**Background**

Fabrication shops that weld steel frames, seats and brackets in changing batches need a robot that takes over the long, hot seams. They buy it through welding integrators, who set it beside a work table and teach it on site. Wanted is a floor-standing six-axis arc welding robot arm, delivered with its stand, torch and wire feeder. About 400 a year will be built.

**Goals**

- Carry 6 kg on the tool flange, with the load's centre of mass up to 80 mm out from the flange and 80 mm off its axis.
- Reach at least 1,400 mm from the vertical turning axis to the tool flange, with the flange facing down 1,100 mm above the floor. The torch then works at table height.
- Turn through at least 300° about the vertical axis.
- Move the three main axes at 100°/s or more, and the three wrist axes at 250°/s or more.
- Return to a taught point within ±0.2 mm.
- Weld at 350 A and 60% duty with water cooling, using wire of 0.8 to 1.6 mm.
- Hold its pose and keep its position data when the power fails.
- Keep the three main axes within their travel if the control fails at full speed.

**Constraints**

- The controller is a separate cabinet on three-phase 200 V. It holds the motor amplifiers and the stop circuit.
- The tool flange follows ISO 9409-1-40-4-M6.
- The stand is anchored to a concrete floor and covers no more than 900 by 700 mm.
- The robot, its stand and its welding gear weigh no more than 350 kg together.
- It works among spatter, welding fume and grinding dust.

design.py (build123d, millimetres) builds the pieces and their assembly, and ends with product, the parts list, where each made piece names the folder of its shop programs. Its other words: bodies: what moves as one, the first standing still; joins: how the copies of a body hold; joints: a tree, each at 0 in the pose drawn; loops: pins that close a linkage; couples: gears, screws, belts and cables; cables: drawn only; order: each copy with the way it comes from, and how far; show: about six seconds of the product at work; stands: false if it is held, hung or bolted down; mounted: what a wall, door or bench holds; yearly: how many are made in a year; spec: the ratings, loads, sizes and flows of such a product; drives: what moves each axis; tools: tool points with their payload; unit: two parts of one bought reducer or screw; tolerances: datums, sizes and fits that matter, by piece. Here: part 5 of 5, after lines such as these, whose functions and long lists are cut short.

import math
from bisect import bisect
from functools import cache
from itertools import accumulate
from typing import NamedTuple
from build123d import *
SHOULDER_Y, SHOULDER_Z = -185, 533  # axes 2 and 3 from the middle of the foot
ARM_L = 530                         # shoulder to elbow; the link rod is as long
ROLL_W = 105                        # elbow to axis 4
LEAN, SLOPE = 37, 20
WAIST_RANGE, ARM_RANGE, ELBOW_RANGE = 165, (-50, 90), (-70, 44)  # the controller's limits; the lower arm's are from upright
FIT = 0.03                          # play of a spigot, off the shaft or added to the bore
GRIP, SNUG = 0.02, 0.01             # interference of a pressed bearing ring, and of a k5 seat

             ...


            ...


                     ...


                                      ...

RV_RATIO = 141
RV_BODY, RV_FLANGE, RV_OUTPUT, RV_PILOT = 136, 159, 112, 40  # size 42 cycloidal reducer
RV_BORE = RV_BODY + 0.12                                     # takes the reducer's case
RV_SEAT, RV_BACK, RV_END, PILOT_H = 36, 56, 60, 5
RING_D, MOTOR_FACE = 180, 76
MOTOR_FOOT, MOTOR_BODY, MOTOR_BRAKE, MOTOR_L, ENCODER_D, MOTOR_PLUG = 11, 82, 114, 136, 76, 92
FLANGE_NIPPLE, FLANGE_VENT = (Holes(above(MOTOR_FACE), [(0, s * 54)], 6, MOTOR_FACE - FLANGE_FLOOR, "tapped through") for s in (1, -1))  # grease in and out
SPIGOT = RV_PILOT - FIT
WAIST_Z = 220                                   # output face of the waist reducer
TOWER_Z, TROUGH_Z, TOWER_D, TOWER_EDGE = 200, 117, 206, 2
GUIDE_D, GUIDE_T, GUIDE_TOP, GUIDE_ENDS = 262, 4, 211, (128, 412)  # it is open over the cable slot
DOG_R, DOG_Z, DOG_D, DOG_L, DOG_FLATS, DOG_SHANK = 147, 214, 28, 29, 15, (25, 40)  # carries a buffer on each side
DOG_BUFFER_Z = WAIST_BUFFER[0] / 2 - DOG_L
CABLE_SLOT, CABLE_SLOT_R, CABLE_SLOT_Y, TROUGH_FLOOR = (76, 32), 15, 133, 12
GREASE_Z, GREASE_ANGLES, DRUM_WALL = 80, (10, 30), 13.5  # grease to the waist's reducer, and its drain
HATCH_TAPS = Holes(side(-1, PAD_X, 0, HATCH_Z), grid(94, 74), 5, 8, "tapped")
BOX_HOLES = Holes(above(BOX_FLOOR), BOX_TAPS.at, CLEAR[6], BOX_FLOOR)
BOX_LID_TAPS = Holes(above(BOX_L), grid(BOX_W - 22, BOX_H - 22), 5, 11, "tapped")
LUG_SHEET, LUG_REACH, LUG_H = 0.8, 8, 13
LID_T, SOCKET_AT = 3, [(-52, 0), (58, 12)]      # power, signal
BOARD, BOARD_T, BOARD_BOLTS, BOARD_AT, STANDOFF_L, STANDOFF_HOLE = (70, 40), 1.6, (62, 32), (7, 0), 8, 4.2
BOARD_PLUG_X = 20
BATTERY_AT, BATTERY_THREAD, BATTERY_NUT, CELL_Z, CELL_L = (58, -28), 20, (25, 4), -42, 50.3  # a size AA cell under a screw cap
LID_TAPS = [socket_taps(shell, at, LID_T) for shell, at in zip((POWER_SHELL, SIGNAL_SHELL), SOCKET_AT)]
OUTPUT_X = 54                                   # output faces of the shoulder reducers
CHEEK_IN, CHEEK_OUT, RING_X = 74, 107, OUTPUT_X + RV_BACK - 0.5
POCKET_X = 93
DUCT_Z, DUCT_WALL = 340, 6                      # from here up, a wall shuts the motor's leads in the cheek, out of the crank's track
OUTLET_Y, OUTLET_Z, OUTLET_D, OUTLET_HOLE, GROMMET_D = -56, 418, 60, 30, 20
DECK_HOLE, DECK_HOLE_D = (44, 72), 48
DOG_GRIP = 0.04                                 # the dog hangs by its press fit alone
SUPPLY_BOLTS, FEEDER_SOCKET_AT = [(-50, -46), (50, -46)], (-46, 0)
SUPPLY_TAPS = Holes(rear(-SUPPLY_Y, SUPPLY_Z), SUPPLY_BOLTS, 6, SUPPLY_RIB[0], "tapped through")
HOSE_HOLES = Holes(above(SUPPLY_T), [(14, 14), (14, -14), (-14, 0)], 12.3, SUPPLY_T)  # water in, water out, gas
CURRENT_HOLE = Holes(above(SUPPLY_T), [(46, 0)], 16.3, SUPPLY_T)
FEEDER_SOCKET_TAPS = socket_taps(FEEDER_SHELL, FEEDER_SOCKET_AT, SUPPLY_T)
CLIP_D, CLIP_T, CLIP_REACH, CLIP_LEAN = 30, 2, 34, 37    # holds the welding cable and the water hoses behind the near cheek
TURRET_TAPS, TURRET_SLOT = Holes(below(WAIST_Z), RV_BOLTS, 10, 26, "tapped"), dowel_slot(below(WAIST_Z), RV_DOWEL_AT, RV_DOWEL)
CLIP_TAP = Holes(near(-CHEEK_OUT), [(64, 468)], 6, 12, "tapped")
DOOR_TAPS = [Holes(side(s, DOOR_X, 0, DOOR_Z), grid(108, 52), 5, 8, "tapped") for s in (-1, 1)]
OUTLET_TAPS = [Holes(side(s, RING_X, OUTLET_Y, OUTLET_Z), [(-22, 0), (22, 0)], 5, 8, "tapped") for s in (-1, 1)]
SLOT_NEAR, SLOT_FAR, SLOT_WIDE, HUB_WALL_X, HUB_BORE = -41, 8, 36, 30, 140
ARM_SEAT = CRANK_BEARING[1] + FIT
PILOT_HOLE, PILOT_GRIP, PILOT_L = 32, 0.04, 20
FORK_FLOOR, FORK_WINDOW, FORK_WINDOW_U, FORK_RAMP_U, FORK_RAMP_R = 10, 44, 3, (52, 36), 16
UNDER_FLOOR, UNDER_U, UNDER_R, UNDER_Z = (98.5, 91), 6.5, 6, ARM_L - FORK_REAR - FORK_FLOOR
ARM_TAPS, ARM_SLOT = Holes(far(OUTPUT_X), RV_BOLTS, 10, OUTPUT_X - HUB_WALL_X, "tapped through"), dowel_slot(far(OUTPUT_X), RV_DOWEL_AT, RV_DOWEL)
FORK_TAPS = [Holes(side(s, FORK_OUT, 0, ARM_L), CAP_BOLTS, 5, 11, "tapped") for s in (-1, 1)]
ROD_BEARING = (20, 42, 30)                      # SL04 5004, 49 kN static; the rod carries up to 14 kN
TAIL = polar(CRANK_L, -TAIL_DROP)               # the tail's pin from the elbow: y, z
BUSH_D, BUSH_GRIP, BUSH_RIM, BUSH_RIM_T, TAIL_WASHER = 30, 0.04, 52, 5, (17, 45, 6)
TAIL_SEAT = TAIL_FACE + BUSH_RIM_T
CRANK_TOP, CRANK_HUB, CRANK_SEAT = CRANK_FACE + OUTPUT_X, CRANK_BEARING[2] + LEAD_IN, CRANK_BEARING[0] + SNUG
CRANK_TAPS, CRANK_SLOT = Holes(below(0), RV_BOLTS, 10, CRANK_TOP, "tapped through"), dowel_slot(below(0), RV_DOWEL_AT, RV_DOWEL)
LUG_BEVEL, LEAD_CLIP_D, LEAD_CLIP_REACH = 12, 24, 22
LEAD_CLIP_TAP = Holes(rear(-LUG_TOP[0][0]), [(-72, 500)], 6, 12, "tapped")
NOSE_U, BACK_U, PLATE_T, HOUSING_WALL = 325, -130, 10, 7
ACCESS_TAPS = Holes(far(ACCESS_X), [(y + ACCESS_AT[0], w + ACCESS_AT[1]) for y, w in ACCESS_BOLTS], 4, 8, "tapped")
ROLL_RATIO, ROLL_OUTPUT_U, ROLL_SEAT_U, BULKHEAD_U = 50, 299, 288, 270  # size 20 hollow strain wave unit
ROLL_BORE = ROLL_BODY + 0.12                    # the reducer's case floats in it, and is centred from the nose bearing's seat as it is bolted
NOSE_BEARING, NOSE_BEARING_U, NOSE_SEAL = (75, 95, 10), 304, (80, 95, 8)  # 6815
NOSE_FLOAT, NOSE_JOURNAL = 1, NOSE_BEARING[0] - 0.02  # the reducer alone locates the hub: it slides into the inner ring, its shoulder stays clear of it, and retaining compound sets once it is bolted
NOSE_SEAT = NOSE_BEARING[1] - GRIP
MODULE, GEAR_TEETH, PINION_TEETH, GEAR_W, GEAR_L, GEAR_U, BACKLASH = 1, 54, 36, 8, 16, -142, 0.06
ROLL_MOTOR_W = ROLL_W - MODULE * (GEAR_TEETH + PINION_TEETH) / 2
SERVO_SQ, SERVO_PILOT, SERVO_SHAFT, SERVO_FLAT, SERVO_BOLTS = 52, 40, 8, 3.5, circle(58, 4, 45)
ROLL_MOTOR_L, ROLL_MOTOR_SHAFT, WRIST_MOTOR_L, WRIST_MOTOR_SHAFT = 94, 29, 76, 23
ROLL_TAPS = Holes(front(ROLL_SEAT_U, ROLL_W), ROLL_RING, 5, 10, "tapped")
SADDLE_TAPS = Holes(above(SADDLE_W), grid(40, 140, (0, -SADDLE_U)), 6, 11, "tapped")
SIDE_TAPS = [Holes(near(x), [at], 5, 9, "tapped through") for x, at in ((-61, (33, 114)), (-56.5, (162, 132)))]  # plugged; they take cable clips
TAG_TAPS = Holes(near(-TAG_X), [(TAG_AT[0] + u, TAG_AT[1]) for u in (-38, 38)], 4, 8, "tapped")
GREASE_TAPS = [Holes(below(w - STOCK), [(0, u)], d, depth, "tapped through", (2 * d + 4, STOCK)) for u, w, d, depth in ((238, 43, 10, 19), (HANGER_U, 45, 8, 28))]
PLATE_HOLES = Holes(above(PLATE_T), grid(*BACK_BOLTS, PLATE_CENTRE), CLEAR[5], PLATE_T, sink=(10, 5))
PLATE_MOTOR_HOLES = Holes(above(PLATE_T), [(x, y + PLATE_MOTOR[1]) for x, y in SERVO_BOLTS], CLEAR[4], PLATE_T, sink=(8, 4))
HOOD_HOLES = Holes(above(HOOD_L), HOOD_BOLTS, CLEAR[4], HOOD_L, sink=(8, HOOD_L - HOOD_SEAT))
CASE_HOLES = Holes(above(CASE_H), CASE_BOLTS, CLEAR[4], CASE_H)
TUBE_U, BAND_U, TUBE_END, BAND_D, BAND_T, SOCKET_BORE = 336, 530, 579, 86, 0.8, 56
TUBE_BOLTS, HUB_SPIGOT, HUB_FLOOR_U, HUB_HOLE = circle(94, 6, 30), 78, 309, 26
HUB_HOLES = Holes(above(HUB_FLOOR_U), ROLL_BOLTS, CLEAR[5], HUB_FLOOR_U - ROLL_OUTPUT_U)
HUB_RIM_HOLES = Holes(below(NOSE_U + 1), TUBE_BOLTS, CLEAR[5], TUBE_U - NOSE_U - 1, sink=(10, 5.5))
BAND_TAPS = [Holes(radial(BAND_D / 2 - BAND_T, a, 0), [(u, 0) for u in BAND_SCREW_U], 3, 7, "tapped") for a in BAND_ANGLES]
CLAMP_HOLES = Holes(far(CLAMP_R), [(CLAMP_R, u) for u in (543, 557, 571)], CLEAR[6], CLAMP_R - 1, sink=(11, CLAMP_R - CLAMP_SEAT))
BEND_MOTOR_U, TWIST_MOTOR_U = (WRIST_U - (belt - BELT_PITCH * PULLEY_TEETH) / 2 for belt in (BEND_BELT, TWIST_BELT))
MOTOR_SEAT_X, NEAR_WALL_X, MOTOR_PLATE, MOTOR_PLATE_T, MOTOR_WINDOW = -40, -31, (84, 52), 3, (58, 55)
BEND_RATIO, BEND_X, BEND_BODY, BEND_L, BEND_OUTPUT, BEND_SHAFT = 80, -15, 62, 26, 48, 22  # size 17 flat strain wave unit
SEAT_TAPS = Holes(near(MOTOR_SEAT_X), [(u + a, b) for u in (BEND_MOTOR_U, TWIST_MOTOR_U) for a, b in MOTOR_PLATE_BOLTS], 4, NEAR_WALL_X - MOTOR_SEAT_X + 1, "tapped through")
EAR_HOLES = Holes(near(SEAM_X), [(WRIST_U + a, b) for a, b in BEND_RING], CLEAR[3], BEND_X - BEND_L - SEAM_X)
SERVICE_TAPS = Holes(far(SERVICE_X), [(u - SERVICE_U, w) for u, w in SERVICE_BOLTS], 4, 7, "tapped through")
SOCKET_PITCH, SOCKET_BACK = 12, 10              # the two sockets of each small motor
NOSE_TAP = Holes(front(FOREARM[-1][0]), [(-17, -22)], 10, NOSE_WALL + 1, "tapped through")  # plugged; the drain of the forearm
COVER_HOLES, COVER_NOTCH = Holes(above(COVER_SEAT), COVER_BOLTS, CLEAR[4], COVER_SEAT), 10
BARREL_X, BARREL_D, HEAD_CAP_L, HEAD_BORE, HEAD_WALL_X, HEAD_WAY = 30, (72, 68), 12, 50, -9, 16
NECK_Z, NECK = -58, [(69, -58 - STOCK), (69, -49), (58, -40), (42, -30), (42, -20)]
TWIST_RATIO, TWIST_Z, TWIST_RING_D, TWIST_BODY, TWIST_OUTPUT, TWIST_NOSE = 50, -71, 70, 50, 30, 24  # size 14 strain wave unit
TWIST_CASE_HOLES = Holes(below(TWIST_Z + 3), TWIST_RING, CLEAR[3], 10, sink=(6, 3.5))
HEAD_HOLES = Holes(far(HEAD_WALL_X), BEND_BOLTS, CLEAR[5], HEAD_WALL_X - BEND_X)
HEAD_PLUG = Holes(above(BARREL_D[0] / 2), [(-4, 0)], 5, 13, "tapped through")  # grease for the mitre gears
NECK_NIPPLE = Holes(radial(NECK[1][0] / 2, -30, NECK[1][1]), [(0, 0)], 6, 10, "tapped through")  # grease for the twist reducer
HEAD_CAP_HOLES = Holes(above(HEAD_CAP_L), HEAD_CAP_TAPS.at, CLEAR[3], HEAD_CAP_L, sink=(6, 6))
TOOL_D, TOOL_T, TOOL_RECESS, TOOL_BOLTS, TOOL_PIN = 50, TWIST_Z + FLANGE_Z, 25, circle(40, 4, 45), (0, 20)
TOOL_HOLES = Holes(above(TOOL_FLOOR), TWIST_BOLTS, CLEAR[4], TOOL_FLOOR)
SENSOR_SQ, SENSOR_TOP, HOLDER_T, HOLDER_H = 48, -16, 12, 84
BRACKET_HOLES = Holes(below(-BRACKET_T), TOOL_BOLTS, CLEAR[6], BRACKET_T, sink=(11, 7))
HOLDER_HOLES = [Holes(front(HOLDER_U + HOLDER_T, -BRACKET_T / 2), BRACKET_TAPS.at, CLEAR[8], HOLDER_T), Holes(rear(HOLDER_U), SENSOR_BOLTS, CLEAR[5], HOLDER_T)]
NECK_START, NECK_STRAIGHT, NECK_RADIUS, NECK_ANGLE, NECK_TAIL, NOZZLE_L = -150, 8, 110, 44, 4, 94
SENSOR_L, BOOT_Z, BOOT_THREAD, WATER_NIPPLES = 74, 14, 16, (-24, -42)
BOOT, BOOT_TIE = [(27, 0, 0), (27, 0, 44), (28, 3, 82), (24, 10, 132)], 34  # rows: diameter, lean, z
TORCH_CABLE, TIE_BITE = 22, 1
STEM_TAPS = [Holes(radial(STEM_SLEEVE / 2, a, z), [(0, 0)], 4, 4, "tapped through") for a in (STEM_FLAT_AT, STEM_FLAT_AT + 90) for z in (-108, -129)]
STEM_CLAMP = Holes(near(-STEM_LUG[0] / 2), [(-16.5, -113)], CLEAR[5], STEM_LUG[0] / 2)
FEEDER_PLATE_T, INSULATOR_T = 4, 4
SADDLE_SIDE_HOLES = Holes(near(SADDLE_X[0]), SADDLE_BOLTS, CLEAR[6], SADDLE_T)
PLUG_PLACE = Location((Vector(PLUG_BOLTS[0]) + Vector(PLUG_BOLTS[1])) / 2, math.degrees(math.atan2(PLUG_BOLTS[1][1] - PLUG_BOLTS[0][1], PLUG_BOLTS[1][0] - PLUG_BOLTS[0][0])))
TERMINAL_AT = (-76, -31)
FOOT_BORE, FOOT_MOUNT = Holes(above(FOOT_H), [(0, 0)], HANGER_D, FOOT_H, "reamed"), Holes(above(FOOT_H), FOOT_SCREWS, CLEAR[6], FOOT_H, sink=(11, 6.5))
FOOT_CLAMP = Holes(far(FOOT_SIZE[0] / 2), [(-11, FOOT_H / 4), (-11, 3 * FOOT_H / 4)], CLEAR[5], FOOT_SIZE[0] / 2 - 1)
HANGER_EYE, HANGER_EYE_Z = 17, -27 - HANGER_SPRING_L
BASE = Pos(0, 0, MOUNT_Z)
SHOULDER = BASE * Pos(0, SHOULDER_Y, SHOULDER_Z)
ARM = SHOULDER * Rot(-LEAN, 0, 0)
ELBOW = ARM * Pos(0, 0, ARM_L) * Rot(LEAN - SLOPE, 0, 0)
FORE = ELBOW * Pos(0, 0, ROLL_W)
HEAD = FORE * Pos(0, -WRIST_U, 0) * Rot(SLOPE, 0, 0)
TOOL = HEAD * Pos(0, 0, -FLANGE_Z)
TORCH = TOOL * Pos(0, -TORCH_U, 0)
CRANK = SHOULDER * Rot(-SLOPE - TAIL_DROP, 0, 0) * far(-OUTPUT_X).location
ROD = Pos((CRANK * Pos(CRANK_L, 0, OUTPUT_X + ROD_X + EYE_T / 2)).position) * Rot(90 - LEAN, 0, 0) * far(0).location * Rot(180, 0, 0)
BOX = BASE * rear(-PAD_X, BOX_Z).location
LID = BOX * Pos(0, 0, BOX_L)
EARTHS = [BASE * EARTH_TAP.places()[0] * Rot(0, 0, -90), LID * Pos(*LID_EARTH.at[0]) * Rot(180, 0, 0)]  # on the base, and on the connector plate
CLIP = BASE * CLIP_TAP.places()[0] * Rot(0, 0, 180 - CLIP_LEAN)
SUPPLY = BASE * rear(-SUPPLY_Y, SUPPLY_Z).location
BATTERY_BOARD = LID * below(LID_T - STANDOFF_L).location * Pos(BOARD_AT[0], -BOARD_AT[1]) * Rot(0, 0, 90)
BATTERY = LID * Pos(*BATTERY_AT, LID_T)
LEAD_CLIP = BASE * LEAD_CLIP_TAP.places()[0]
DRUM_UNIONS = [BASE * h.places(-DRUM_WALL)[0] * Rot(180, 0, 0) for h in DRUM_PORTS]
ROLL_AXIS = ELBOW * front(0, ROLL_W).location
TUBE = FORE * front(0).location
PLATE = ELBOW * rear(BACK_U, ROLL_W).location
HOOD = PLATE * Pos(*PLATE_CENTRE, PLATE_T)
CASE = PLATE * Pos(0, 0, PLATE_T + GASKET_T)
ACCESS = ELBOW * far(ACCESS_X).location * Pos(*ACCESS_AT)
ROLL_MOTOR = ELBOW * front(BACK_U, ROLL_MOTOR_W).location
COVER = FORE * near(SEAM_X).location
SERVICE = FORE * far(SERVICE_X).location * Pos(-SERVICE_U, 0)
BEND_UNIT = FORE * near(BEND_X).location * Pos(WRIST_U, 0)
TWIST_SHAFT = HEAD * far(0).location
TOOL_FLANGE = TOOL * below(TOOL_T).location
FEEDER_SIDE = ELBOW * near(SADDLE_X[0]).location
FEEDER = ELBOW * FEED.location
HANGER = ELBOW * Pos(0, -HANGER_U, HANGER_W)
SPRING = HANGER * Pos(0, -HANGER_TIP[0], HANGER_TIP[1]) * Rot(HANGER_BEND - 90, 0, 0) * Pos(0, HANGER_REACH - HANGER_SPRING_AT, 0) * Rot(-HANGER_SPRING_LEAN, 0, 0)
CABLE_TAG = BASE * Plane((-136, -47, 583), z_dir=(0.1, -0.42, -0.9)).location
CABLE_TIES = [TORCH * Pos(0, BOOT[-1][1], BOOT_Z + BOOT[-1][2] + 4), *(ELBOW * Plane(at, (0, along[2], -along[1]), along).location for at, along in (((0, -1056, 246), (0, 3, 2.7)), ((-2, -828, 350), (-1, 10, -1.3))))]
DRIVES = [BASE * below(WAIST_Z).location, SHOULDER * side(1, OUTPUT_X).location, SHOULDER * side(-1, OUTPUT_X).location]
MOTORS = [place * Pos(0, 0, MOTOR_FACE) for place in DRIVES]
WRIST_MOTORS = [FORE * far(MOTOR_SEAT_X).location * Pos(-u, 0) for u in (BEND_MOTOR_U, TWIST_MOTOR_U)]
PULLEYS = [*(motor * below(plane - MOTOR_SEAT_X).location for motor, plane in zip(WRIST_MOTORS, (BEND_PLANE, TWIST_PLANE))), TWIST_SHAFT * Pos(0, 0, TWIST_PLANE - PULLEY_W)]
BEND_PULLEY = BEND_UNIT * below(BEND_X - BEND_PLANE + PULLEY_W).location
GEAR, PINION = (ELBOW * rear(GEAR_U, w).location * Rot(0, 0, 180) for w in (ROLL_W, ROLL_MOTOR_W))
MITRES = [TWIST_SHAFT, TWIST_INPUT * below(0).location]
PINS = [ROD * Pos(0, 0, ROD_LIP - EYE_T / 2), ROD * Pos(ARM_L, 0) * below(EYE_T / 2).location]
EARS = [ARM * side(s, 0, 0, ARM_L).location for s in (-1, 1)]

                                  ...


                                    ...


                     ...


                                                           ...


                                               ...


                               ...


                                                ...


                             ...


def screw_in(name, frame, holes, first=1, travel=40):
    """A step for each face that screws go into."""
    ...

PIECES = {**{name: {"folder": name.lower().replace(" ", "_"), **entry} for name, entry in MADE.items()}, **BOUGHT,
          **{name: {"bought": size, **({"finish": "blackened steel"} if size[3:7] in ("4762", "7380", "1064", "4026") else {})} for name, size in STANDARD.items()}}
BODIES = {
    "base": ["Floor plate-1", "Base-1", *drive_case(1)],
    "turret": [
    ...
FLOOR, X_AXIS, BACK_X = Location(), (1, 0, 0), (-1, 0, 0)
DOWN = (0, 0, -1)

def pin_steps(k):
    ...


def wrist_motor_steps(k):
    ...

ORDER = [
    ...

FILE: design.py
    group("housing", "Elbow housing-1", put("Tail bush-1", PINS[1], 30, DOWN),
          group("roll unit", each(1, "Roll reducer case", "Roll flexspline", "Roll wave generator"), put("Drive tube-1", ROLL_AXIS, 30, DOWN), put("Gear set screw, thread lock-2", ROLL_AXIS, 20, X_AXIS)),
          put("@roll unit", ROLL_AXIS, 500), *screw_in("Roll reducer screw", ELBOW, ROLL_TAPS, travel=60),  # a setting ring in the bearing's seat holds the output in line meanwhile
          group("roll motor", "Motor plate-1", put(each(1, "Drive bearing inner", "Drive bearing outer"), PLATE, 20, DOWN), put(each(1, "Roll motor", "Roll motor rotor"), PLATE, 40, DOWN), *screw_in("Roll motor screw", PLATE, PLATE_MOTOR_HOLES),
                put([*copies("Plate grommet", 1, 2), *copies("Gear case dowel", 1, 2)], PLATE, 20), put("Roll pinion-1", PLATE, 30), put("Gear set screw, thread lock-3", PINION, 20, X_AXIS)),
          put("@roll motor", PLATE, 110), *screw_in("Motor plate screw", PLATE, PLATE_HOLES), put("Roll gear-1", PLATE, 30), put("Gear set screw, thread lock-1", ROLL_AXIS, 60, X_AXIS),
          put("Case gasket-1", CASE, 40), group("gear case", "Gear case-1", put("Drive seal-1", CASE, 30, DOWN), put(["Grease nipple-4", "Vent plug, thread lock-4"], CASE, 20)),
          put("@gear case", CASE, 40), *screw_in("Gear case screw", CASE, CASE_HOLES, travel=50),
          put(each(1, "Nose bearing inner", "Nose bearing outer"), ROLL_AXIS, 30), put("Nose seal-1", ROLL_AXIS, 20),
          *screw_in("Drain plug", ELBOW, GREASE_TAPS[0]), *screw_in("Grease plug, thread lock", ELBOW, GREASE_TAPS[1]), *screw_in("Side plug, thread lock", ELBOW, SIDE_TAPS), put("Tag plate-1", ELBOW, 20, BACK_X), *screw_in("Tag screw", ELBOW, TAG_TAPS)),
    put("@housing", ARM, 140), put("Elbow shaft-1", ELBOW, 130, X_AXIS),  # the shaft goes in chilled
    *(put(names, ear, 40) for k, ear in enumerate(EARS, 1) for names in (f"Elbow spacer-{k}", f"Elbow seal-{k}", each(k, "Elbow bearing cone", "Elbow bearing cup"), f"Elbow shim-{k}", f"Elbow cap-{k}")), *screw_in("Elbow cap screw", ARM, FORK_TAPS),
    *pin_steps(2),
    group("tube", "Roll hub-1", put("Sleeve bush-1", TUBE, 45), put("Forearm tube-1", TUBE, 20), *screw_in("Tube screw", TUBE, HUB_RIM_HOLES), put("Forearm dowel-1", TUBE, 20)),
    put("@tube", TUBE, 60), *screw_in("Hub screw", TUBE, HUB_HOLES, travel=300), put("Cable sleeve-1", CASE, 500), put("Sleeve grommet-1", CASE, 20),
    group("wrist", "Forearm-1", *screw_in("Forearm plug, thread lock", FORE, NOSE_TAP), put(each(1, "Bend reducer case", "Bend flexspline", "Bend wave generator"), FORE, 50, X_AXIS), *screw_in("Bend reducer screw", FORE, EAR_HOLES),
          put("Wrist head-1", HEAD, 30, X_AXIS), *screw_in("Head screw", HEAD, HEAD_HOLES, travel=60), put("Twist seal-1", HEAD, 55, X_AXIS), *screw_in("Head plug, thread lock", HEAD, HEAD_PLUG), *screw_in("Grease nipple", HEAD, NECK_NIPPLE, 5),
          group("twist unit", each(1, "Twist reducer case", "Twist flexspline", "Twist wave generator"), put("Mitre gear-2", HEAD, 20), put("Mitre set screw, thread lock-2", MITRES[1], 20, X_AXIS)),
          put("@twist unit", HEAD, 70, DOWN), *screw_in("Twist reducer screw", HEAD, TWIST_CASE_HOLES),
          group("twist shaft", "Twist shaft-1", put("Mitre gear-1", TWIST_SHAFT, 90, DOWN), put("Mitre set screw, thread lock-1", MITRES[0], 20, X_AXIS), put(each(2, "Shaft bearing inner", "Shaft bearing outer"), TWIST_SHAFT, 20)),
          put("@twist shaft", TWIST_SHAFT, 100), put(each(1, "Shaft bearing inner", "Shaft bearing outer"), TWIST_SHAFT, 25, DOWN),  # the shaft's other end, still bare, stands on the anvil
          put("Head cap-1", TWIST_SHAFT, 20), *screw_in("Head cap screw", HEAD * far(BARREL_X).location, HEAD_CAP_HOLES),  # the cap and the twist unit are set on liquid gasket
          put("Bend pulley-1", BEND_UNIT, 30), put("Bend pulley set screw, thread lock-1", BEND_PULLEY, 25, X_AXIS),
          put("Pulley-3", BEND_UNIT, 20), put("Pulley set screw, thread lock-3", PULLEYS[2], 25, X_AXIS), *wrist_motor_steps(1), *wrist_motor_steps(2),
          *({"put": [name], "in_place": "wound"} for name in ("Bend belt-1", "Twist belt-1")),  # endless belts, slipped over the pulleys; the motors are then drawn back in their slots
          *screw_in("Tension screw, thread lock", FORE, SEAT_TAPS),
          group("tool flange", "Tool flange-1", put("Tool flange dowel-1", TOOL_FLANGE, 20, DOWN), put("Dowel-1", TOOL_FLANGE, 20)), put("@tool flange", TOOL_FLANGE, 20), *screw_in("Tool flange screw", TOOL_FLANGE, TOOL_HOLES)),
    put("@wrist", TUBE, 70), *screw_in("Forearm screw", TUBE, CLAMP_HOLES, travel=60), *(put(f"Band-{k}", TUBE, 60, (0, s, 0)) for k, s in ((1, 1), (2, -1))), *screw_in("Band screw", TUBE, BAND_TAPS),
    # The leads are pulled up the arm with their contacts crimped on, and out through the hatches of housing and forearm; there they take their plugs. Then the covers close.
    put("Lead clip-1", LEAD_CLIP, 40), *screw_in("Clip screw, thread lock", BASE, LEAD_CLIP_TAP, 2), put("Housing cover-1", ACCESS, 20), *screw_in("Housing cover screw", ELBOW, ACCESS_TAPS),
    put("Forearm cover-1", SERVICE, 20), *screw_in("Forearm cover screw", FORE, SERVICE_TAPS),
    put("Belt cover-1", COVER, 40), *screw_in("Belt cover screw", COVER, COVER_HOLES), put("Rear cover-1", HOOD, 40), *screw_in("Rear cover screw", HOOD, HOOD_HOLES, travel=70), put("Port plug-1", ELBOW, 20, BACK_X),
    *screw_in("Turret cover", BASE, [h._replace(at=[(0, 0)]) for h in DOOR_TAPS]), *screw_in("Turret cover screw", BASE, DOOR_TAPS),
    *(step for k, h in enumerate(OUTLET_TAPS, 1) for step in (group(f"outlet {k}", f"Outlet plate-{k}", put(f"Grommet-{k}", BASE * h.face.location, 15)), put(f"@outlet {k}", BASE * h.face.location, 20))), *screw_in("Outlet screw", BASE, OUTLET_TAPS),
    put("Base cover-1", BASE, 20, BACK_X), *screw_in("Base cover screw", BASE, HATCH_TAPS), put("Connector box-1", BOX, 20), *screw_in("Box screw", BOX, BOX_HOLES, travel=110),
    put("Earth lug-1", BOX, 110), put("Earth screw-1", BOX, 110),
    group("connectors", "Connector plate-1", put([*copies("Standoff", 1, 4), "Earth stud-1"], LID, 20), put(each(1, "Power socket", "Signal socket"), LID, 30),
          *screw_in("Power socket screw", LID, LID_TAPS[0]), *screw_in("Socket screw", LID, LID_TAPS[1]), put("Earth lug-2", LID, 20, DOWN), put("Earth nut-1", LID, 20, DOWN),
          put("Battery board-1", LID, 20, DOWN), put(copies("Board screw", 1, 4), LID, 20, DOWN), put("Battery holder-1", LID, 60), put("Battery holder nut-1", LID, 60, DOWN)),
    put("@connectors", LID, 40), *screw_in("Connector plate screw", BOX, BOX_LID_TAPS), put("Battery-1", LID, 60), put("Battery cap-1", LID, 20),
    # welding gear
    group("supplies", "Supply plate-1", put("Feeder socket-1", SUPPLY, 30), *screw_in("Socket screw", SUPPLY, FEEDER_SOCKET_TAPS, 5), *screw_in("Hose coupling", SUPPLY, HOSE_HOLES), *screw_in("Current socket", SUPPLY, CURRENT_HOLE),
          put([*copies("Coupling nut", 1, 3), "Current socket nut-1"], SUPPLY, 30, DOWN)),
    put("@supplies", SUPPLY, 40), *screw_in("Supply plate screw, thread lock", BASE, SUPPLY_TAPS),
    group("torch", "Torch bracket-1", put(copies("Holder dowel", 3, 4), TOOL, 20, (0, -1, 0)), put("Sensor holder-1", TOOL, 20, (0, -1, 0)), *screw_in("Holder screw", TOOL, HOLDER_HOLES[0]),
          group("sensor", "Shock sensor-1", put(copies("Holder dowel", 1, 2), TOOL, 20, (0, 1, 0))), put("@sensor", TOOL, 20, (0, -1, 0)), *screw_in("Sensor screw", TOOL, HOLDER_HOLES[1])),
    put("@torch", TOOL, 20, DOWN), *screw_in("Bracket screw", TOOL, BRACKET_HOLES), put(each(1, "Torch body", "Torch neck", "Nozzle"), TORCH, 170, DOWN),
    *screw_in("Stem set screw", TORCH, STEM_TAPS, travel=12), *screw_in("Stem clamp screw", TORCH, STEM_CLAMP, travel=20), put("Cable boot-1", TORCH, 20), {"put": each(1, "Boot tie", "Cable tie"), "in_place": "tied"},
    put("Feeder saddle-1", ELBOW, 20), *screw_in("Saddle screw, thread lock", ELBOW, SADDLE_TAPS),
    group("feeder", "Wire feeder-1", put("Feeder insulator-1", FEEDER_SIDE, 30), put("Feeder plate-1", FEEDER_SIDE, 60),
          put(copies("Insulating bush", 1, 2), FEEDER_SIDE, 20), put(copies("Feeder washer", 1, 2), FEEDER_SIDE, 20), put(copies("Feeder screw, thread lock", 1, 2), FEEDER_SIDE, 30), put("Control plug-1", FEEDER_SIDE, 20), put(copies("Plug screw", 1, 2), FEEDER_SIDE, 20, DOWN), put("Cable plug-1", FEEDER, 25, (0, -1, 0))),
    put("@feeder", ELBOW, 160), *screw_in("Feeder plate screw", ELBOW, SADDLE_SIDE_HOLES), put(copies("Feeder plate nut", 1, 2), FEEDER_SIDE, 20, DOWN),
    {"put": copies("Cable tie", 2, 3), "in_place": "tied"},
    put("Hanger foot-1", HANGER, 20), *screw_in("Hanger foot screw", HANGER, FOOT_MOUNT),
    group("hanger", "Hanger rod-1", {"put": ["Hanger spring-1"], "along": "Hanger rod-1"}), put("@hanger", HANGER, 30), *screw_in("Hanger clamp screw", HANGER, FOOT_CLAMP),
    put("Hose clip-1", CLIP, 40), *screw_in("Clip screw, thread lock", BASE, CLIP_TAP),
    put("Cable tag-1", FLOOR, 80),  # it comes on the welding cable
]


# The waist's loop: the middle of its lane, the height of its lower run, the radius of its fold, the angle at which the fold begins, and the radius of its upper run on the tower.
# The fold rolls 72 degrees each way, and stays between tower and guide. The ten leads lie in a square of 21: each one's place outward, and toward the inside of the fold.
LOOP_R, LOOP_LOW, LOOP_FOLD, LOOP_AT, LOOP_TOP_R = (TOWER_D + GUIDE_D) / 4 - GUIDE_T / 2, TROUGH_Z + 11, 44, 218, 88
LOOP_PLACES = [(-6, -6), (6, 6), (1.5, -7.5), (7.5, -7.5), (-7.5, 7.5), (-1.5, 7.5), (-7.5, 1.5), (-2, 1), (3, -2), (8, -2)]


def up_from_the_box(at, lane):
    """From a connector's back up into the trough, round the tower in a rolling loop, and through the grommet that grips them in the turret's deck."""
    a, b = LOOP_PLACES[lane]
    arc = lambda r, angle, z: (*polar(r + a, angle), z)
    fold = [arc(LOOP_R, LOOP_AT + math.degrees(ahead / LOOP_R), LOOP_LOW + LOOP_FOLD + up) for ahead, up in (polar(LOOP_FOLD - b, t) for t in range(-90, 46, 45))]
    hole = Vector(DECK_HOLE) + Vector(spun((a, -b), 60)) * 1.5
    return [*run("base", LID, (*at, -11)), *run("base", BASE, (b - 0.4 * at[0], 200, 62), (16 + b - 0.08 * at[0], 156 + a, 70), (18 + b, CABLE_SLOT_Y + a, 102), (5 + 0.7 * b, 127 + a, 130 + 0.7 * b),
                                                 arc(119, 103, 139 + b), arc(LOOP_R, 124, 133 + b), *(arc(LOOP_R, angle, LOOP_LOW + b) for angle in (148, 172, 196)), *fold),
            *run("turret", BASE, arc(LOOP_R - 2, LOOP_AT, LOOP_LOW + 2 * LOOP_FOLD - b), arc(103, LOOP_AT - 20, 215 - b), arc(92, LOOP_AT - 42, 212 - b), *(arc(LOOP_TOP_R, angle, TOWER_Z + 11.5 - b) for angle in (152, 128, 104)),
                 arc(87 + a / 6, 83 - b / 3, 212 - b), arc(85 + a / 3, 66 - 0.85 * b, 221 - 0.7 * b), (hole.X, hole.Y, 248), (hole.X, hole.Y, 266))]


def to_shoulder_motor(s, k):
    """Low over the deck, under the crank's track, and up the duct in the cheek."""
    plug, duct = OUTPUT_X + MOTOR_FACE + MOTOR_PLUG + 8 + 11 * k, (CHEEK_IN + DUCT_WALL + POCKET_X) / 2
    over_deck = [(56, 54, 300), (70, 16, 312)] if s > 0 else [(24, 56, 298), (-24, 30, 304), (-66, -4, 308)]
    return [*run("turret", BASE, *over_deck, (s * (duct - 2), -32, 324), (s * duct, -52, 354), (s * (duct - 1), OUTLET_Y, 386), (s * 92.5, OUTLET_Y, 409), (s * RING_X, OUTLET_Y, OUTLET_Z), (s * 128, OUTLET_Y - 1, OUTLET_Z + 14),
                 (s * 138, -70, 462), (s * 150, -98, 494), aside=(0, 7.6 * k - 3, 0)),
            *run("turret", BASE, (s * (plug - 44), -120, 497), (s * (plug - 12), -140, 488), (s * plug, SHOULDER_Y + 17, SHOULDER_Z - 50))]


def up_the_arm(x, k):
    """Taut from the deck to the clip, beside the crank's track. The bows in the hub and in the arm are the slack for shoulder and elbow."""
    return [*run("turret", BASE, (46, 58, 320), (50, 20, 374), (50, -18, 434), aside=(x / 2, 6 * k - 3, 0)), *run("turret", LEAD_CLIP * Pos(LEAD_CLIP_REACH, 0, LEAD_CLIP_D / 2), (0, -14, 0), (0, 9, 0), aside=(-x / 2, 0, 6 * k - 3)),
            *run("turret", BASE, (43, -33, 530), (29, -43, 541), (22, -64, 539), (21, -92, 530), (21, -130, 525), aside=(x / 2, 3 * k - 1.5, 5 * k - 2.5)),
            *run("lower arm", ARM, (14, 10, 22), (-2, -4, 85), (28, -14, 190), (-32, -14, 280), (28, -14, 365), (0, -FORK_WINDOW_U - 3, UNDER_Z), aside=(x / 2, 6 * k, 0)),
            *run("elbow housing", ELBOW, (0, -22, -44), (0, -39, -8), (0, -34, 30), aside=(x, 6 * k, 0))]


def to_wrist_motor(u, s, k):
    """Torsion cable for 360 degrees a metre. It twists freely over 850 mm, from the sleeve's grommet to its tie beside the rear motor.
    Both motors' sockets face the hatch between them, so the rear motor's leads turn back there."""
    lane, x, socket = 6 * k - 3, MOTOR_SEAT_X + WRIST_MOTOR_L - 10, (s * SERVO_SQ / 2 - u, s * SOCKET_PITCH * (0.5 - k))
    past, r, bundle = x + 2 + 1.5 * lane, 14 - socket[1] / 2, (s * (3 - k / 2), 0, 5.5 * k - 2.1)
    turn = [(past, -756, -18), (x, socket[0] + 12, socket[1])] if s > 0 else [(past + (x - past) * a / 180, -750 - polar(r, a)[1], 28 - r + polar(r, a)[0]) for a in range(0, 181, 45)]
    return [*run("elbow housing", ELBOW, (s * 18, -8, 70), (s * 28, 40, 112), (s * 32, 90, 130), (s * 35, 130, 133), (s * 35, 168, 133), (s * 31, 186, 130), (s * 19.5, 193, 120), (s * 7.5, 188, 109.5), aside=(0, 0, lane)),
            *run("elbow housing", ELBOW, *((0, y, ROLL_W) for y in (174, 162, 148, 120, 60, -80)), aside=bundle), *run("forearm", FORE, *((0, y, 0) for y in (-HUB_FLOOR_U, -400, -480, -540, -590)), aside=bundle),
            *run("forearm", FORE, *((out * past, y, -s * w) for out, y, w in ((0.6, -645, 14), (1, -690, 28), (1, -725, 28))), *turn, (x, *socket))]


def down_the_cheek(lane, start):
    """From the supply plate up along the near cheek's rear edge, and through the clip."""
    return [*run("turret", SUPPLY, (*start, -20), (start[0] + 4, start[1] + 6, -44)), *run("turret", BASE, (-64, 50, 364), (-86, 14, 410), aside=(14 * (lane > 0), 11 * lane - 4, -6 * lane)),
            *run("turret", CLIP * Pos(CLIP_REACH, 0, CLIP_T - CLIP_D / 2), (0, 12, 0), (0, -12, 0), aside=((-4.5, 0, 0), (5.5, 0, 4.5), (5.5, 0, -4.5))[lane])]


RUBBER, HOSE, GREY_HOSE = "black rubber", "#7a5644 rubber", "#55554e rubber"
LEADS = [(0, 9, 6), (1, 6, 5)]  # socket, diameter to the large and to the small motors: power and brake, then encoder
HARNESS = [lead for k, large, small in LEADS for lead in (
    cable(large, RUBBER, run("base", LID, (*SOCKET_AT[k], -11)), run("base", BASE, (44 - 88 * k, 196, 72), (30 - 60 * k, 150, 60), (12 - 24 * k, 95, 46), (8 - 16 * k, 55, WAIST_Z - MOTOR_FACE - MOTOR_PLUG - 10))),
    *(cable(large, RUBBER, up_from_the_box(SOCKET_AT[k], 5 * k + row), to_shoulder_motor(s, k)) for row, s in enumerate((1, -1))),
    cable(small, RUBBER, up_from_the_box(SOCKET_AT[k], 5 * k + 2), up_the_arm(0, k), run("elbow housing", ELBOW, (0, -12, ROLL_MOTOR_W - 2), (0, 12, ROLL_MOTOR_W + 2), (0, -BACK_U - ROLL_MOTOR_L - 6, ROLL_MOTOR_W), aside=(SOCKET_PITCH * (0.5 - k), 0, 0))),
    *(cable(small, RUBBER, up_from_the_box(SOCKET_AT[k], 5 * k + 3 + row), up_the_arm(s * 8, k), to_wrist_motor(u, s, k)) for row, (u, s) in enumerate(((BEND_MOTOR_U, 1), (TWIST_MOTOR_U, -1)))))]
BACKUP = [cable(2, "red plastic", run("base", BATTERY, (0, 0, CELL_Z - 8), (-8, 0, CELL_Z - 20), (-36, 4, CELL_Z - 12)), run("base", BATTERY_BOARD, (BOARD_PLUG_X, 0, 24), (BOARD_PLUG_X, 0, BOARD_T))),
          cable(3, "black plastic", run("base", BATTERY_BOARD, (-BOARD_PLUG_X, 0, BOARD_T), (-BOARD_PLUG_X, 0, 24)), run("base", LID, (30, 22, -44), (SOCKET_AT[1][0] - 8, SOCKET_AT[1][1] + 10, -30), (SOCKET_AT[1][0] - 8, SOCKET_AT[1][1] + 10, -11)))]
EARTHING = [cable(3, "#7fae2a plastic", run("base", LID, (SOCKET_AT[0][0] - 12, SOCKET_AT[0][1] + 10, -11), bow), run("base", lug, (0, LUG_REACH, LUG_H + 12), (0, LUG_REACH, LUG_H)))
            for lug, bow in zip(EARTHS, ((-70, 8, -40), (-74, 6, -34)))]
GREASE_LINES = [cable(6, "#d8d4c4 plastic", run("base", DRIVES[0], *((*port.at[0], MOTOR_FACE + z) for z in (14, 28))), run("base", BASE, (24, s * 58, 90), (70, s * 58, GREASE_Z)), run("base", wall, (0, 0, 34), (0, 0, 14)))
                for port, wall, s in zip((FLANGE_NIPPLE, FLANGE_VENT), DRUM_UNIONS, (-1, 1))]
JUNCTION = FEEDER_SIDE * PLUG_PLACE * Pos(0, 0, FEEDER_PLATE_T + 9)
DRESS = [
    # along the forearm: the torch cable with wire, current and gas, two water hoses and the shock sensor's lead
    cable(TORCH_CABLE, "#3b3836 rubber", run("elbow housing", FEEDER, (0, -212, 0)), run("elbow housing", ELBOW, (-44, -334, 381), (-34, -524, 337), (-22, -689, 307)), run("elbow housing", CABLE_TIES[2], (0, 0, 0)), run("elbow housing", SPRING, (0, 0, HANGER_EYE_Z)),
          run("tool", ELBOW, (0, -950, 311), (0, -1056, 246), (0, -1096, 190)), run("tool", TORCH, (0, BOOT[-1][1], BOOT_Z + BOOT[-1][2]))),
    cable(7, HOSE, run("elbow housing", JUNCTION, (-22, 5, 0)), run("elbow housing", ELBOW, (-78, 196, 170), (-40, 140, 232), (44, 50, 224), (40, -130, 222), (25, -221, 227), (-5, -214, 301), (-22, -260, 351), (-28, -325, 372), (-18, -530, 341), (-8, -688, 298), (16, -826, 340), (21, -880, 333), (16, -999, 280)),
          run("tool", ELBOW, (16, -1084, 233), (14, -1110, 173), (-16, -1106, 114), (-26, -1071, 77), (-28, -1069, 30), (-32, -1031, -29), (-28, -1004, -89)), run("tool", TORCH, (WATER_NIPPLES[0], 0, NECK_START + 34))),
    cable(7, HOSE, run("elbow housing", JUNCTION, (-22, -5, 0)), run("elbow housing", ELBOW, (-78, 186, 164), (-40, 132, 226), (44, 46, 215), (42, -120, 212), (22, -236, 226), (0, -248, 301), (-20, -286, 351), (-30, -340, 366), (-22, -530, 324), (-14, -690, 290), (-1, -826, 334), (2, -880, 323), (4, -995, 268)),
          run("tool", ELBOW, (-2, -1046, 235), (-10, -1070, 208), (-16, -1086, 165), (-18, -1081, 108), (-22, -1065, 53), (-34, -1060, 6), (-44, -1019, -55), (-46, -1002, -103)), run("tool", TORCH, (WATER_NIPPLES[1], 0, NECK_START + 34))),
    cable(4, RUBBER, run("elbow housing", FEEDER, (-14, -70, -24)), run("elbow housing", ELBOW, (-20, -114, 310), (-30, -167, 304), (-30, -206, 322), (-34, -286, 310), (-40, -384, 356), (-34, -515, 311), (-30, -554, 318), (-20, -717, 254), (-14, -790, 308), (-13, -828, 338), (-16, -880, 327), (-12, -950, 296)),
          run("tool", ELBOW, (8, -1062, 226), (16, -1092, 160), (18, -1088, 83), (22, -1071, 24)), run("tool", TORCH, (50, -4, SENSOR_TOP - 12), (40, -4, SENSOR_TOP - 22))),
    # from the terminal block to the feeder: its lead, and the gas to its valve
    *(cable(6, RUBBER, run("elbow housing", ELBOW, (20, -28, 347), (40, -96, 318), (50, -119, 286), (48, -86, 258), (50, 40, 246), (-10, 130, 244), (-70, 190, 186), aside=(0, 0, dw)), run("elbow housing", JUNCTION, (-22, dw, 4))) for dw in (-3, 3)),

    # behind the lower arm: welding current, water in and out, and gas with the feeder's lead; each hangs in a bow that leaves it 50 of slack at the lowest, farthest reach
    cable(14, "#2a2420 rubber", down_the_cheek(0, CURRENT_HOLE.at[0]), run("turret", BASE, (-114, -61, 524)), run("turret", CABLE_TAG, (0, 0, 24), (0, 0, 0), (0, 0, -20)),
          run("turret", BASE, (-126, 32, 644)), run("lower arm", BASE, (-96, 192, 716), (-60, 392, 838)),
          run("elbow housing", ELBOW, (-58, 320, 107), (-83, 255, 185), (-92, 171, 225)), run("elbow housing", FEEDER * near(8).location, (TERMINAL_AT[0] - 5, TERMINAL_AT[1], 36))),
    cable(9, GREY_HOSE, down_the_cheek(1, HOSE_HOLES.at[0]), run("turret", BASE, (-116, -72, 519), (-172, -94, 534), (-215, -80, 567), (-207, 28, 603)), run("lower arm", BASE, (-121, 277, 672), (-70, 395, 776)), run("elbow housing", ELBOW, (-74, 250, 6)), run("elbow housing", JUNCTION, (64, -36, 0), (49, -2, 0), (22, 7, 0))),
    cable(9, GREY_HOSE, down_the_cheek(2, HOSE_HOLES.at[1]), run("turret", BASE, (-108, -62, 534), (-160, -82, 548), (-205, -58, 575), (-165, 88, 614)), run("lower arm", BASE, (-78, 308, 701), (-42, 420, 806)), run("elbow housing", ELBOW, (-62, 246, 16)), run("elbow housing", JUNCTION, (58, -42, 0), (45, -10, 0), (22, -2, 0))),
    # a coil between the cheeks is their slack for the arm's full reach
    *(cable(6, RUBBER, run("turret", SUPPLY, start, (start[0] - 4, 4, -40)), run("turret", BASE, (52, 78, 364), (58, 112, 444), (56, 62, 504), (52, 8, 446), (46, 58, 378), (42, 134, 416), (48, 176, 512), aside=(dy, 0, 0)),
            run("lower arm", BASE, (58, 240, 618), (46, 346, 740), (0, 374, 815), aside=(0, dy, 0)), run("elbow housing", BASE, (-58, 336 + dy, 880)), run("elbow housing", JUNCTION, (50, -12, 0), (22, -9, 0), aside=(0, 0, dy)))
      for start, dy in (((*HOSE_HOLES.at[2], -20), -3), ((*FEEDER_SOCKET_AT, -10), 3)))]


def held(face, register, *features): return {"general": "ISO 2768-mK", "datums": [list(face), list(register)], "features": list(features)}
def seat(at, size, position=None): return {"at": list(at), "size": size, **({"position": position} if position else {})}


def on_reducer(slot, register, *features):
    """A link on a reducer's output: from its face and from its spigot, or the pilot's hole. The slot takes up the error in the dowel's radius."""
    place = slot.face.location
    return held(spot(place, (0, SPIGOT / 2 + 8, 0)), spot(place, register), *features)


# The crank's bearing ties two reducers together. Its seats run true to their spigots within the play of its C3 clearance and of its floating ring;
# the cheeks' pilots lie in line within the play of the reducers' cases, which find their places before they are bolted. So does the nose bearing's seat with the roll reducer's pilot.
TOLERANCES = {
    "Turret": on_reducer(TURRET_SLOT, (SPIGOT / 2, 0, 2), *(seat((s * (CHEEK_IN + 8), SHOULDER_Y, SHOULDER_Z + RV_BORE / 2), "H7", 0.07) for s in (-1, 1))),
    "Waist dog": held(((DOG_SHANK[0] + DOG_GRIP) / 2, 0, 20), (DOG_FLATS / 2, 8, DOG_BUFFER_Z), seat(((DOG_SHANK[0] + DOG_GRIP) / 2, 0, 20), "h6")),
    "Lower arm": on_reducer(ARM_SLOT, (PILOT_HOLE / 2, 0, -10), seat((OUTPUT_X - 10, 0, PILOT_HOLE / 2), "H7"), seat((SLOT_NEAR - 7, 0, ARM_SEAT / 2), "H7", 0.03)),
    "Crank": on_reducer(CRANK_SLOT, (SPIGOT / 2, 0, 2), seat((0, CRANK_SEAT / 2, 7), "js7", 0.03)),
    "Arm pilot": held((SPIGOT / 2 - 2, 0, 0), ((PILOT_HOLE + PILOT_GRIP) / 2, 0, -10), seat(((PILOT_HOLE + PILOT_GRIP) / 2, 0, -10), "js6"), seat((SPIGOT / 2, 0, 2), "js6", 0.02)),
    "Elbow housing": held((0, -ROLL_SEAT_U, ROLL_W + 40), (0, 8 - ROLL_SEAT_U, ROLL_W + ROLL_BORE / 2), seat((0, -NOSE_BEARING_U - 5, ROLL_W + NOSE_SEAT / 2), "JS6", 0.06),
                          {"at": [0, -NOSE_BEARING_U, ROLL_W + NOSE_SEAT / 2 - 1], "place": 0.1}, seat((TAIL_SEAT + 10, TAIL[0], TAIL[1] + BUSH_D / 2), "H7")),
    "Tail bush": held((BUSH_RIM / 2 - 4, 0, BUSH_RIM_T), ((BUSH_D + BUSH_GRIP) / 2, 0, 15), seat(((BUSH_D + BUSH_GRIP) / 2, 0, 15), "js6"), seat(((ROD_BEARING[0] + SNUG) / 2, 0, 15), "JS6")),
    "Tool flange": held((20, 0, TOOL_T), (TOOL_RECESS / 2, 0, TOOL_T - 2), seat((*TOOL_PIN, TOOL_T - 4), "H7", 0.02)),
    "Torch bracket": held((20, 0, 0), ((TOOL_RECESS - FIT) / 2, 0, 1), seat(((TOOL_RECESS - FIT) / 2, 0, 1), "js7")),
    **{name: held((d / 2 + 10, 0, face), (d / 2, 0, face + 2), seat((d / 2, 0, face + 2), size), *more) for name, d, face, size, *more in (
        ("Motor flange", RV_BODY + FIT, RV_BACK, "H7"), ("Forearm tube", HUB_SPIGOT, TUBE_U, "H7"),
        ("Roll hub", HUB_SPIGOT - FIT, TUBE_U, "h7", seat((NOSE_JOURNAL / 2, 0, NOSE_BEARING_U + 5), "js6")))}}

product = {
    "name": "Six-axis arc welding robot with parallel link, on its pedestal",
    "yearly": 400,
    "pieces": PIECES,
    "bodies": BODIES,
    "joins": [
        *([column, plate, "weld"] for column in copies("Column", 1, 4) for plate in ("Floor plate-1", "Top plate-1")),
        *([post, "Connector plate-1", "press"] for post in (*copies("Standoff", 1, 4), "Earth stud-1")),
        *([grommet, "Motor plate-1", "press"] for grommet in copies("Plate grommet", 1, 2)),
        *([*each(k, "Motor seal", "Motor flange"), "press"] for k in (1, 2, 3)),
        *([bearing, "Link rod-1", "press"] for bearing in copies("Rod bearing outer", 1, 2)),
        *([*each(k, "Output dowel", "Reducer output"), "press"] for k in (1, 2, 3)),
        *([pin, "Motor plate-1", "press"] for pin in copies("Gear case dowel", 1, 2)),
        *([pin, piece, "press"] for first, piece in ((1, "Shock sensor-1"), (3, "Torch bracket-1")) for pin in copies("Holder dowel", first, first + 1)),
        ["Boot tie-1", "Cable boot-1", "tie"],
        *([cone, "Elbow shaft-1", "press"] for cone in copies("Elbow bearing cone", 1, 2)),
        *([seal, "Lower arm-1", "press"] for seal in copies("Elbow seal", 1, 2)),
        *([*each(1, *pair), "press"] for pair in (
            ("Crank bearing inner", "Crank"), ("Arm pilot", "Lower arm"), ("Tail bush", "Elbow housing"), ("Nose bearing outer", "Elbow housing"), ("Nose seal", "Elbow housing"),
            ("Drive seal", "Gear case"), ("Twist seal", "Wrist head"), ("Sleeve grommet", "Cable sleeve"),
            ("Drive bearing inner", "Drive tube"), ("Drive bearing outer", "Motor plate"), ("Shaft bearing inner", "Twist shaft"), ("Elbow shaft", "Elbow housing"), ("Waist dog", "Turret"),
            ("Forearm dowel", "Forearm tube"), ("Tool flange dowel", "Tool flange"), ("Sleeve bush", "Roll hub"), ("Trough grommet", "Base"), ("Deck grommet", "Turret"), ("Port plug", "Elbow housing"), ("Dowel", "Tool flange"))),
        ["Cable plug-1", "Wire feeder-1", "press"],  # the feeder's own clamp screw holds it in its socket
        ["Shaft bearing inner-2", "Twist shaft-1", "press"],
        ["Cable sleeve-1", "Gear case-1", "glue"], ["Nose bearing inner-1", "Roll hub-1", "glue"], ["Shaft bearing outer-1", "Bend wave generator-1", "glue"], ["Shaft bearing outer-2", "Head cap-1", "glue"],  # with retaining compound
        *([*each(1, *pair), "clamp"] for pair in (("Forearm", "Forearm tube"), ("Torch body", "Shock sensor"), ("Hanger rod", "Hanger foot"), ("Hanger spring", "Hanger rod")))],
    "joints": [
        hinge("waist", "base", "turret", BASE * Pos(0, 0, WAIST_Z), range=[-WAIST_RANGE, WAIST_RANGE]),  # the buffers of axes 1 to 3 lie just past the controller's limits
        hinge("shoulder", "turret", "lower arm", SHOULDER, X_AXIS, range=[LEAN + end for end in ARM_RANGE]),
        hinge("elbow", "lower arm", "elbow housing", ELBOW, X_AXIS, range=list(ELBOW_RANGE)),
        # The wrist's ranges are the bare robot's: the torch's cable and hoses allow less
        hinge("roll", "elbow housing", "forearm", ROLL_AXIS * Pos(0, 0, NOSE_BEARING_U), range=[-180, 180]),
        hinge("bend", "forearm", "wrist head", HEAD, X_AXIS, range=[-90 - SLOPE - 130, -90 - SLOPE + 130]),
        hinge("twist", "wrist head", "tool", TOOL, range=[-360, 360]),
        hinge("crank", "turret", "crank", CRANK),
        hinge("rod", "crank", "link rod", ROD, DOWN),
        hinge("waist rotor", "base", "waist rotor", MOTORS[0], DOWN),
        hinge("shoulder rotor", "turret", "shoulder rotor", MOTORS[1]),
        hinge("elbow rotor", "turret", "elbow rotor", MOTORS[2], DOWN),
        hinge("roll input", "elbow housing", "roll input", PLATE, DOWN),
        hinge("roll rotor", "elbow housing", "roll rotor", ROLL_MOTOR),
        hinge("bend input", "forearm", "bend input", BEND_UNIT, DOWN),
        hinge("bend rotor", "forearm", "bend rotor", WRIST_MOTORS[0]),
        hinge("twist input", "wrist head", "twist input", HEAD * Pos(0, 0, NECK_Z)),
        hinge("twist shaft", "wrist head", "twist shaft", TWIST_SHAFT),
        hinge("twist rotor", "forearm", "twist rotor", WRIST_MOTORS[1])],
    "loops": [{"between": ["link rod", "elbow housing"], "at": spot(ROD, (ARM_L, 0, 0)), "axis": X_AXIS}],
    "couples": [
        *({"follows": f"{axis} rotor", "drive": joint, "ratio": RV_RATIO, "between": each(k, "Input gear", "Reducer output"), "unit": True} for k, (axis, joint) in enumerate((("waist", "waist"), ("shoulder", "shoulder"), ("elbow", "crank")), 1)),
        *({"follows": f"{axis.lower()} input", "drive": axis.lower(), "ratio": -ratio, "between": each(1, f"{axis} wave generator", f"{axis} flexspline"), "unit": True} for axis, ratio in (("Roll", ROLL_RATIO), ("Bend", BEND_RATIO), ("Twist", TWIST_RATIO))),
        {"follows": "roll rotor", "drive": "roll input", "ratio": -GEAR_TEETH / PINION_TEETH, "between": ["Roll pinion-1", "Roll gear-1"]},
        {"follows": "bend rotor", "drive": "bend input", "between": ["Pulley-1", "Bend pulley-1"], "belt": "Bend belt-1"},
        {"follows": "twist shaft", "drive": "twist input", "ratio": 1, "between": ["Mitre gear-1", "Mitre gear-2"]},
        {"follows": "twist rotor", "drive": "twist shaft", "between": ["Pulley-2", "Pulley-3"], "belt": "Twist belt-1"}],
    "drives": [
        {"joint": "waist", "by": each(1, "Motor stator", "Motor rotor"), "rated": 360, "peak": 1000, "speed": 120, "brake": True},
        {"joint": "shoulder", "by": each(2, "Motor stator", "Motor rotor"), "rated": 360, "peak": 1000, "speed": 120, "brake": True},
        {"joint": "elbow", "by": each(3, "Motor stator", "Motor rotor"), "rated": 360, "peak": 1000, "speed": 120, "brake": True, "with": "shoulder"},
        {"joint": "roll", "by": ["Roll motor-1", "Roll motor rotor-1"], "rated": 25, "peak": 56, "speed": 300, "brake": True},
        {"joint": "bend", "by": each(1, "Wrist motor", "Wrist motor rotor"), "rated": 18, "peak": 43, "speed": 300, "brake": True},
        {"joint": "twist", "by": each(2, "Wrist motor", "Wrist motor rotor"), "rated": 6, "peak": 18, "speed": 500, "brake": True, "with": "bend"}],
    "tools": [{"on": "Tool flange-1", "at": spot(TOOL), "payload_kg": 6}],
    # Supply rails, all from the controller's cabinet, whose stop button opens the servo contactors and the brake rail:
    #   200 V three-phase from six servo amplifiers, through the power socket: 6 A rated and 18 A peak to each 1 kW motor (4 x 1.5 mm2),
    #     1.6 A and 4.8 A to the roll motor, 1 A and 3 A to each wrist motor (4 x 0.5 mm2); the 12 large cores and the two earth wires take size 12 contacts;
    #   24 V, 3.5 A from the brake output, through the power socket, on a pair in each motor's power lead; without it, springs close the brakes;
    #   5 V, 1 A from the amplifiers' encoder inputs, through the signal socket, with each encoder's data pair in a screened lead;
    #   3.6 V, 0.12 mA from the battery, through the battery board's fuse and diode, to the signal socket and the six encoders while the cabinet is off;
    #     the cell is changed from outside, with the cabinet on;
    #   earth from the power socket to the base's screw, the connector plate's stud, and each motor's frame on the fourth core of its lead.
    #   The power socket takes 38 cores on its 47 contacts; the signal socket six for each encoder on its 37.
    # From the welding source, slack over the floor to the supply plate on the turret, then in free air along the arm: 350 A at 60% duty on 60 mm2 to the
    #   insulated feeder and on through the torch cable (the work's return lead is the source's); cooling water out and back; gas;
    #   24 V, 4 A through the feeder socket to the feeder's motor and gas valve; 24 V, 20 mA through the shock sensor to the stop circuit.
    "cables": [*HARNESS, *BACKUP, *EARTHING, *GREASE_LINES, *DRESS],
    "tolerances": TOLERANCES,
    "order": ORDER,
    "show": [
        {"move": {"waist": -25, "shoulder": 62, "elbow": -22, "bend": -55}, "seconds": 1.6},
        {"move": {"waist": 25, "roll": 20, "twist": -40}, "seconds": 2.2, "steady": True},
        {"move": {"shoulder": 75, "elbow": -45, "bend": -45, "roll": -20, "twist": 40}, "seconds": 1.2, "steady": True},
        {"move": {"waist": 0, "shoulder": 0, "elbow": 0, "roll": 0, "bend": 0, "twist": 0}, "seconds": 1.5}],
    "stands": False,
    "mounted": ["Floor plate-1", *copies("Anchor stud", 1, 4)],
    # The mass is an estimate: 160 kg of arm, 140 of pedestal and 8 of welding gear.
    "spec": {"grams": 308000, "volts": 200, "mates": [["Tool flange-1", "PCD 40"]]},
}
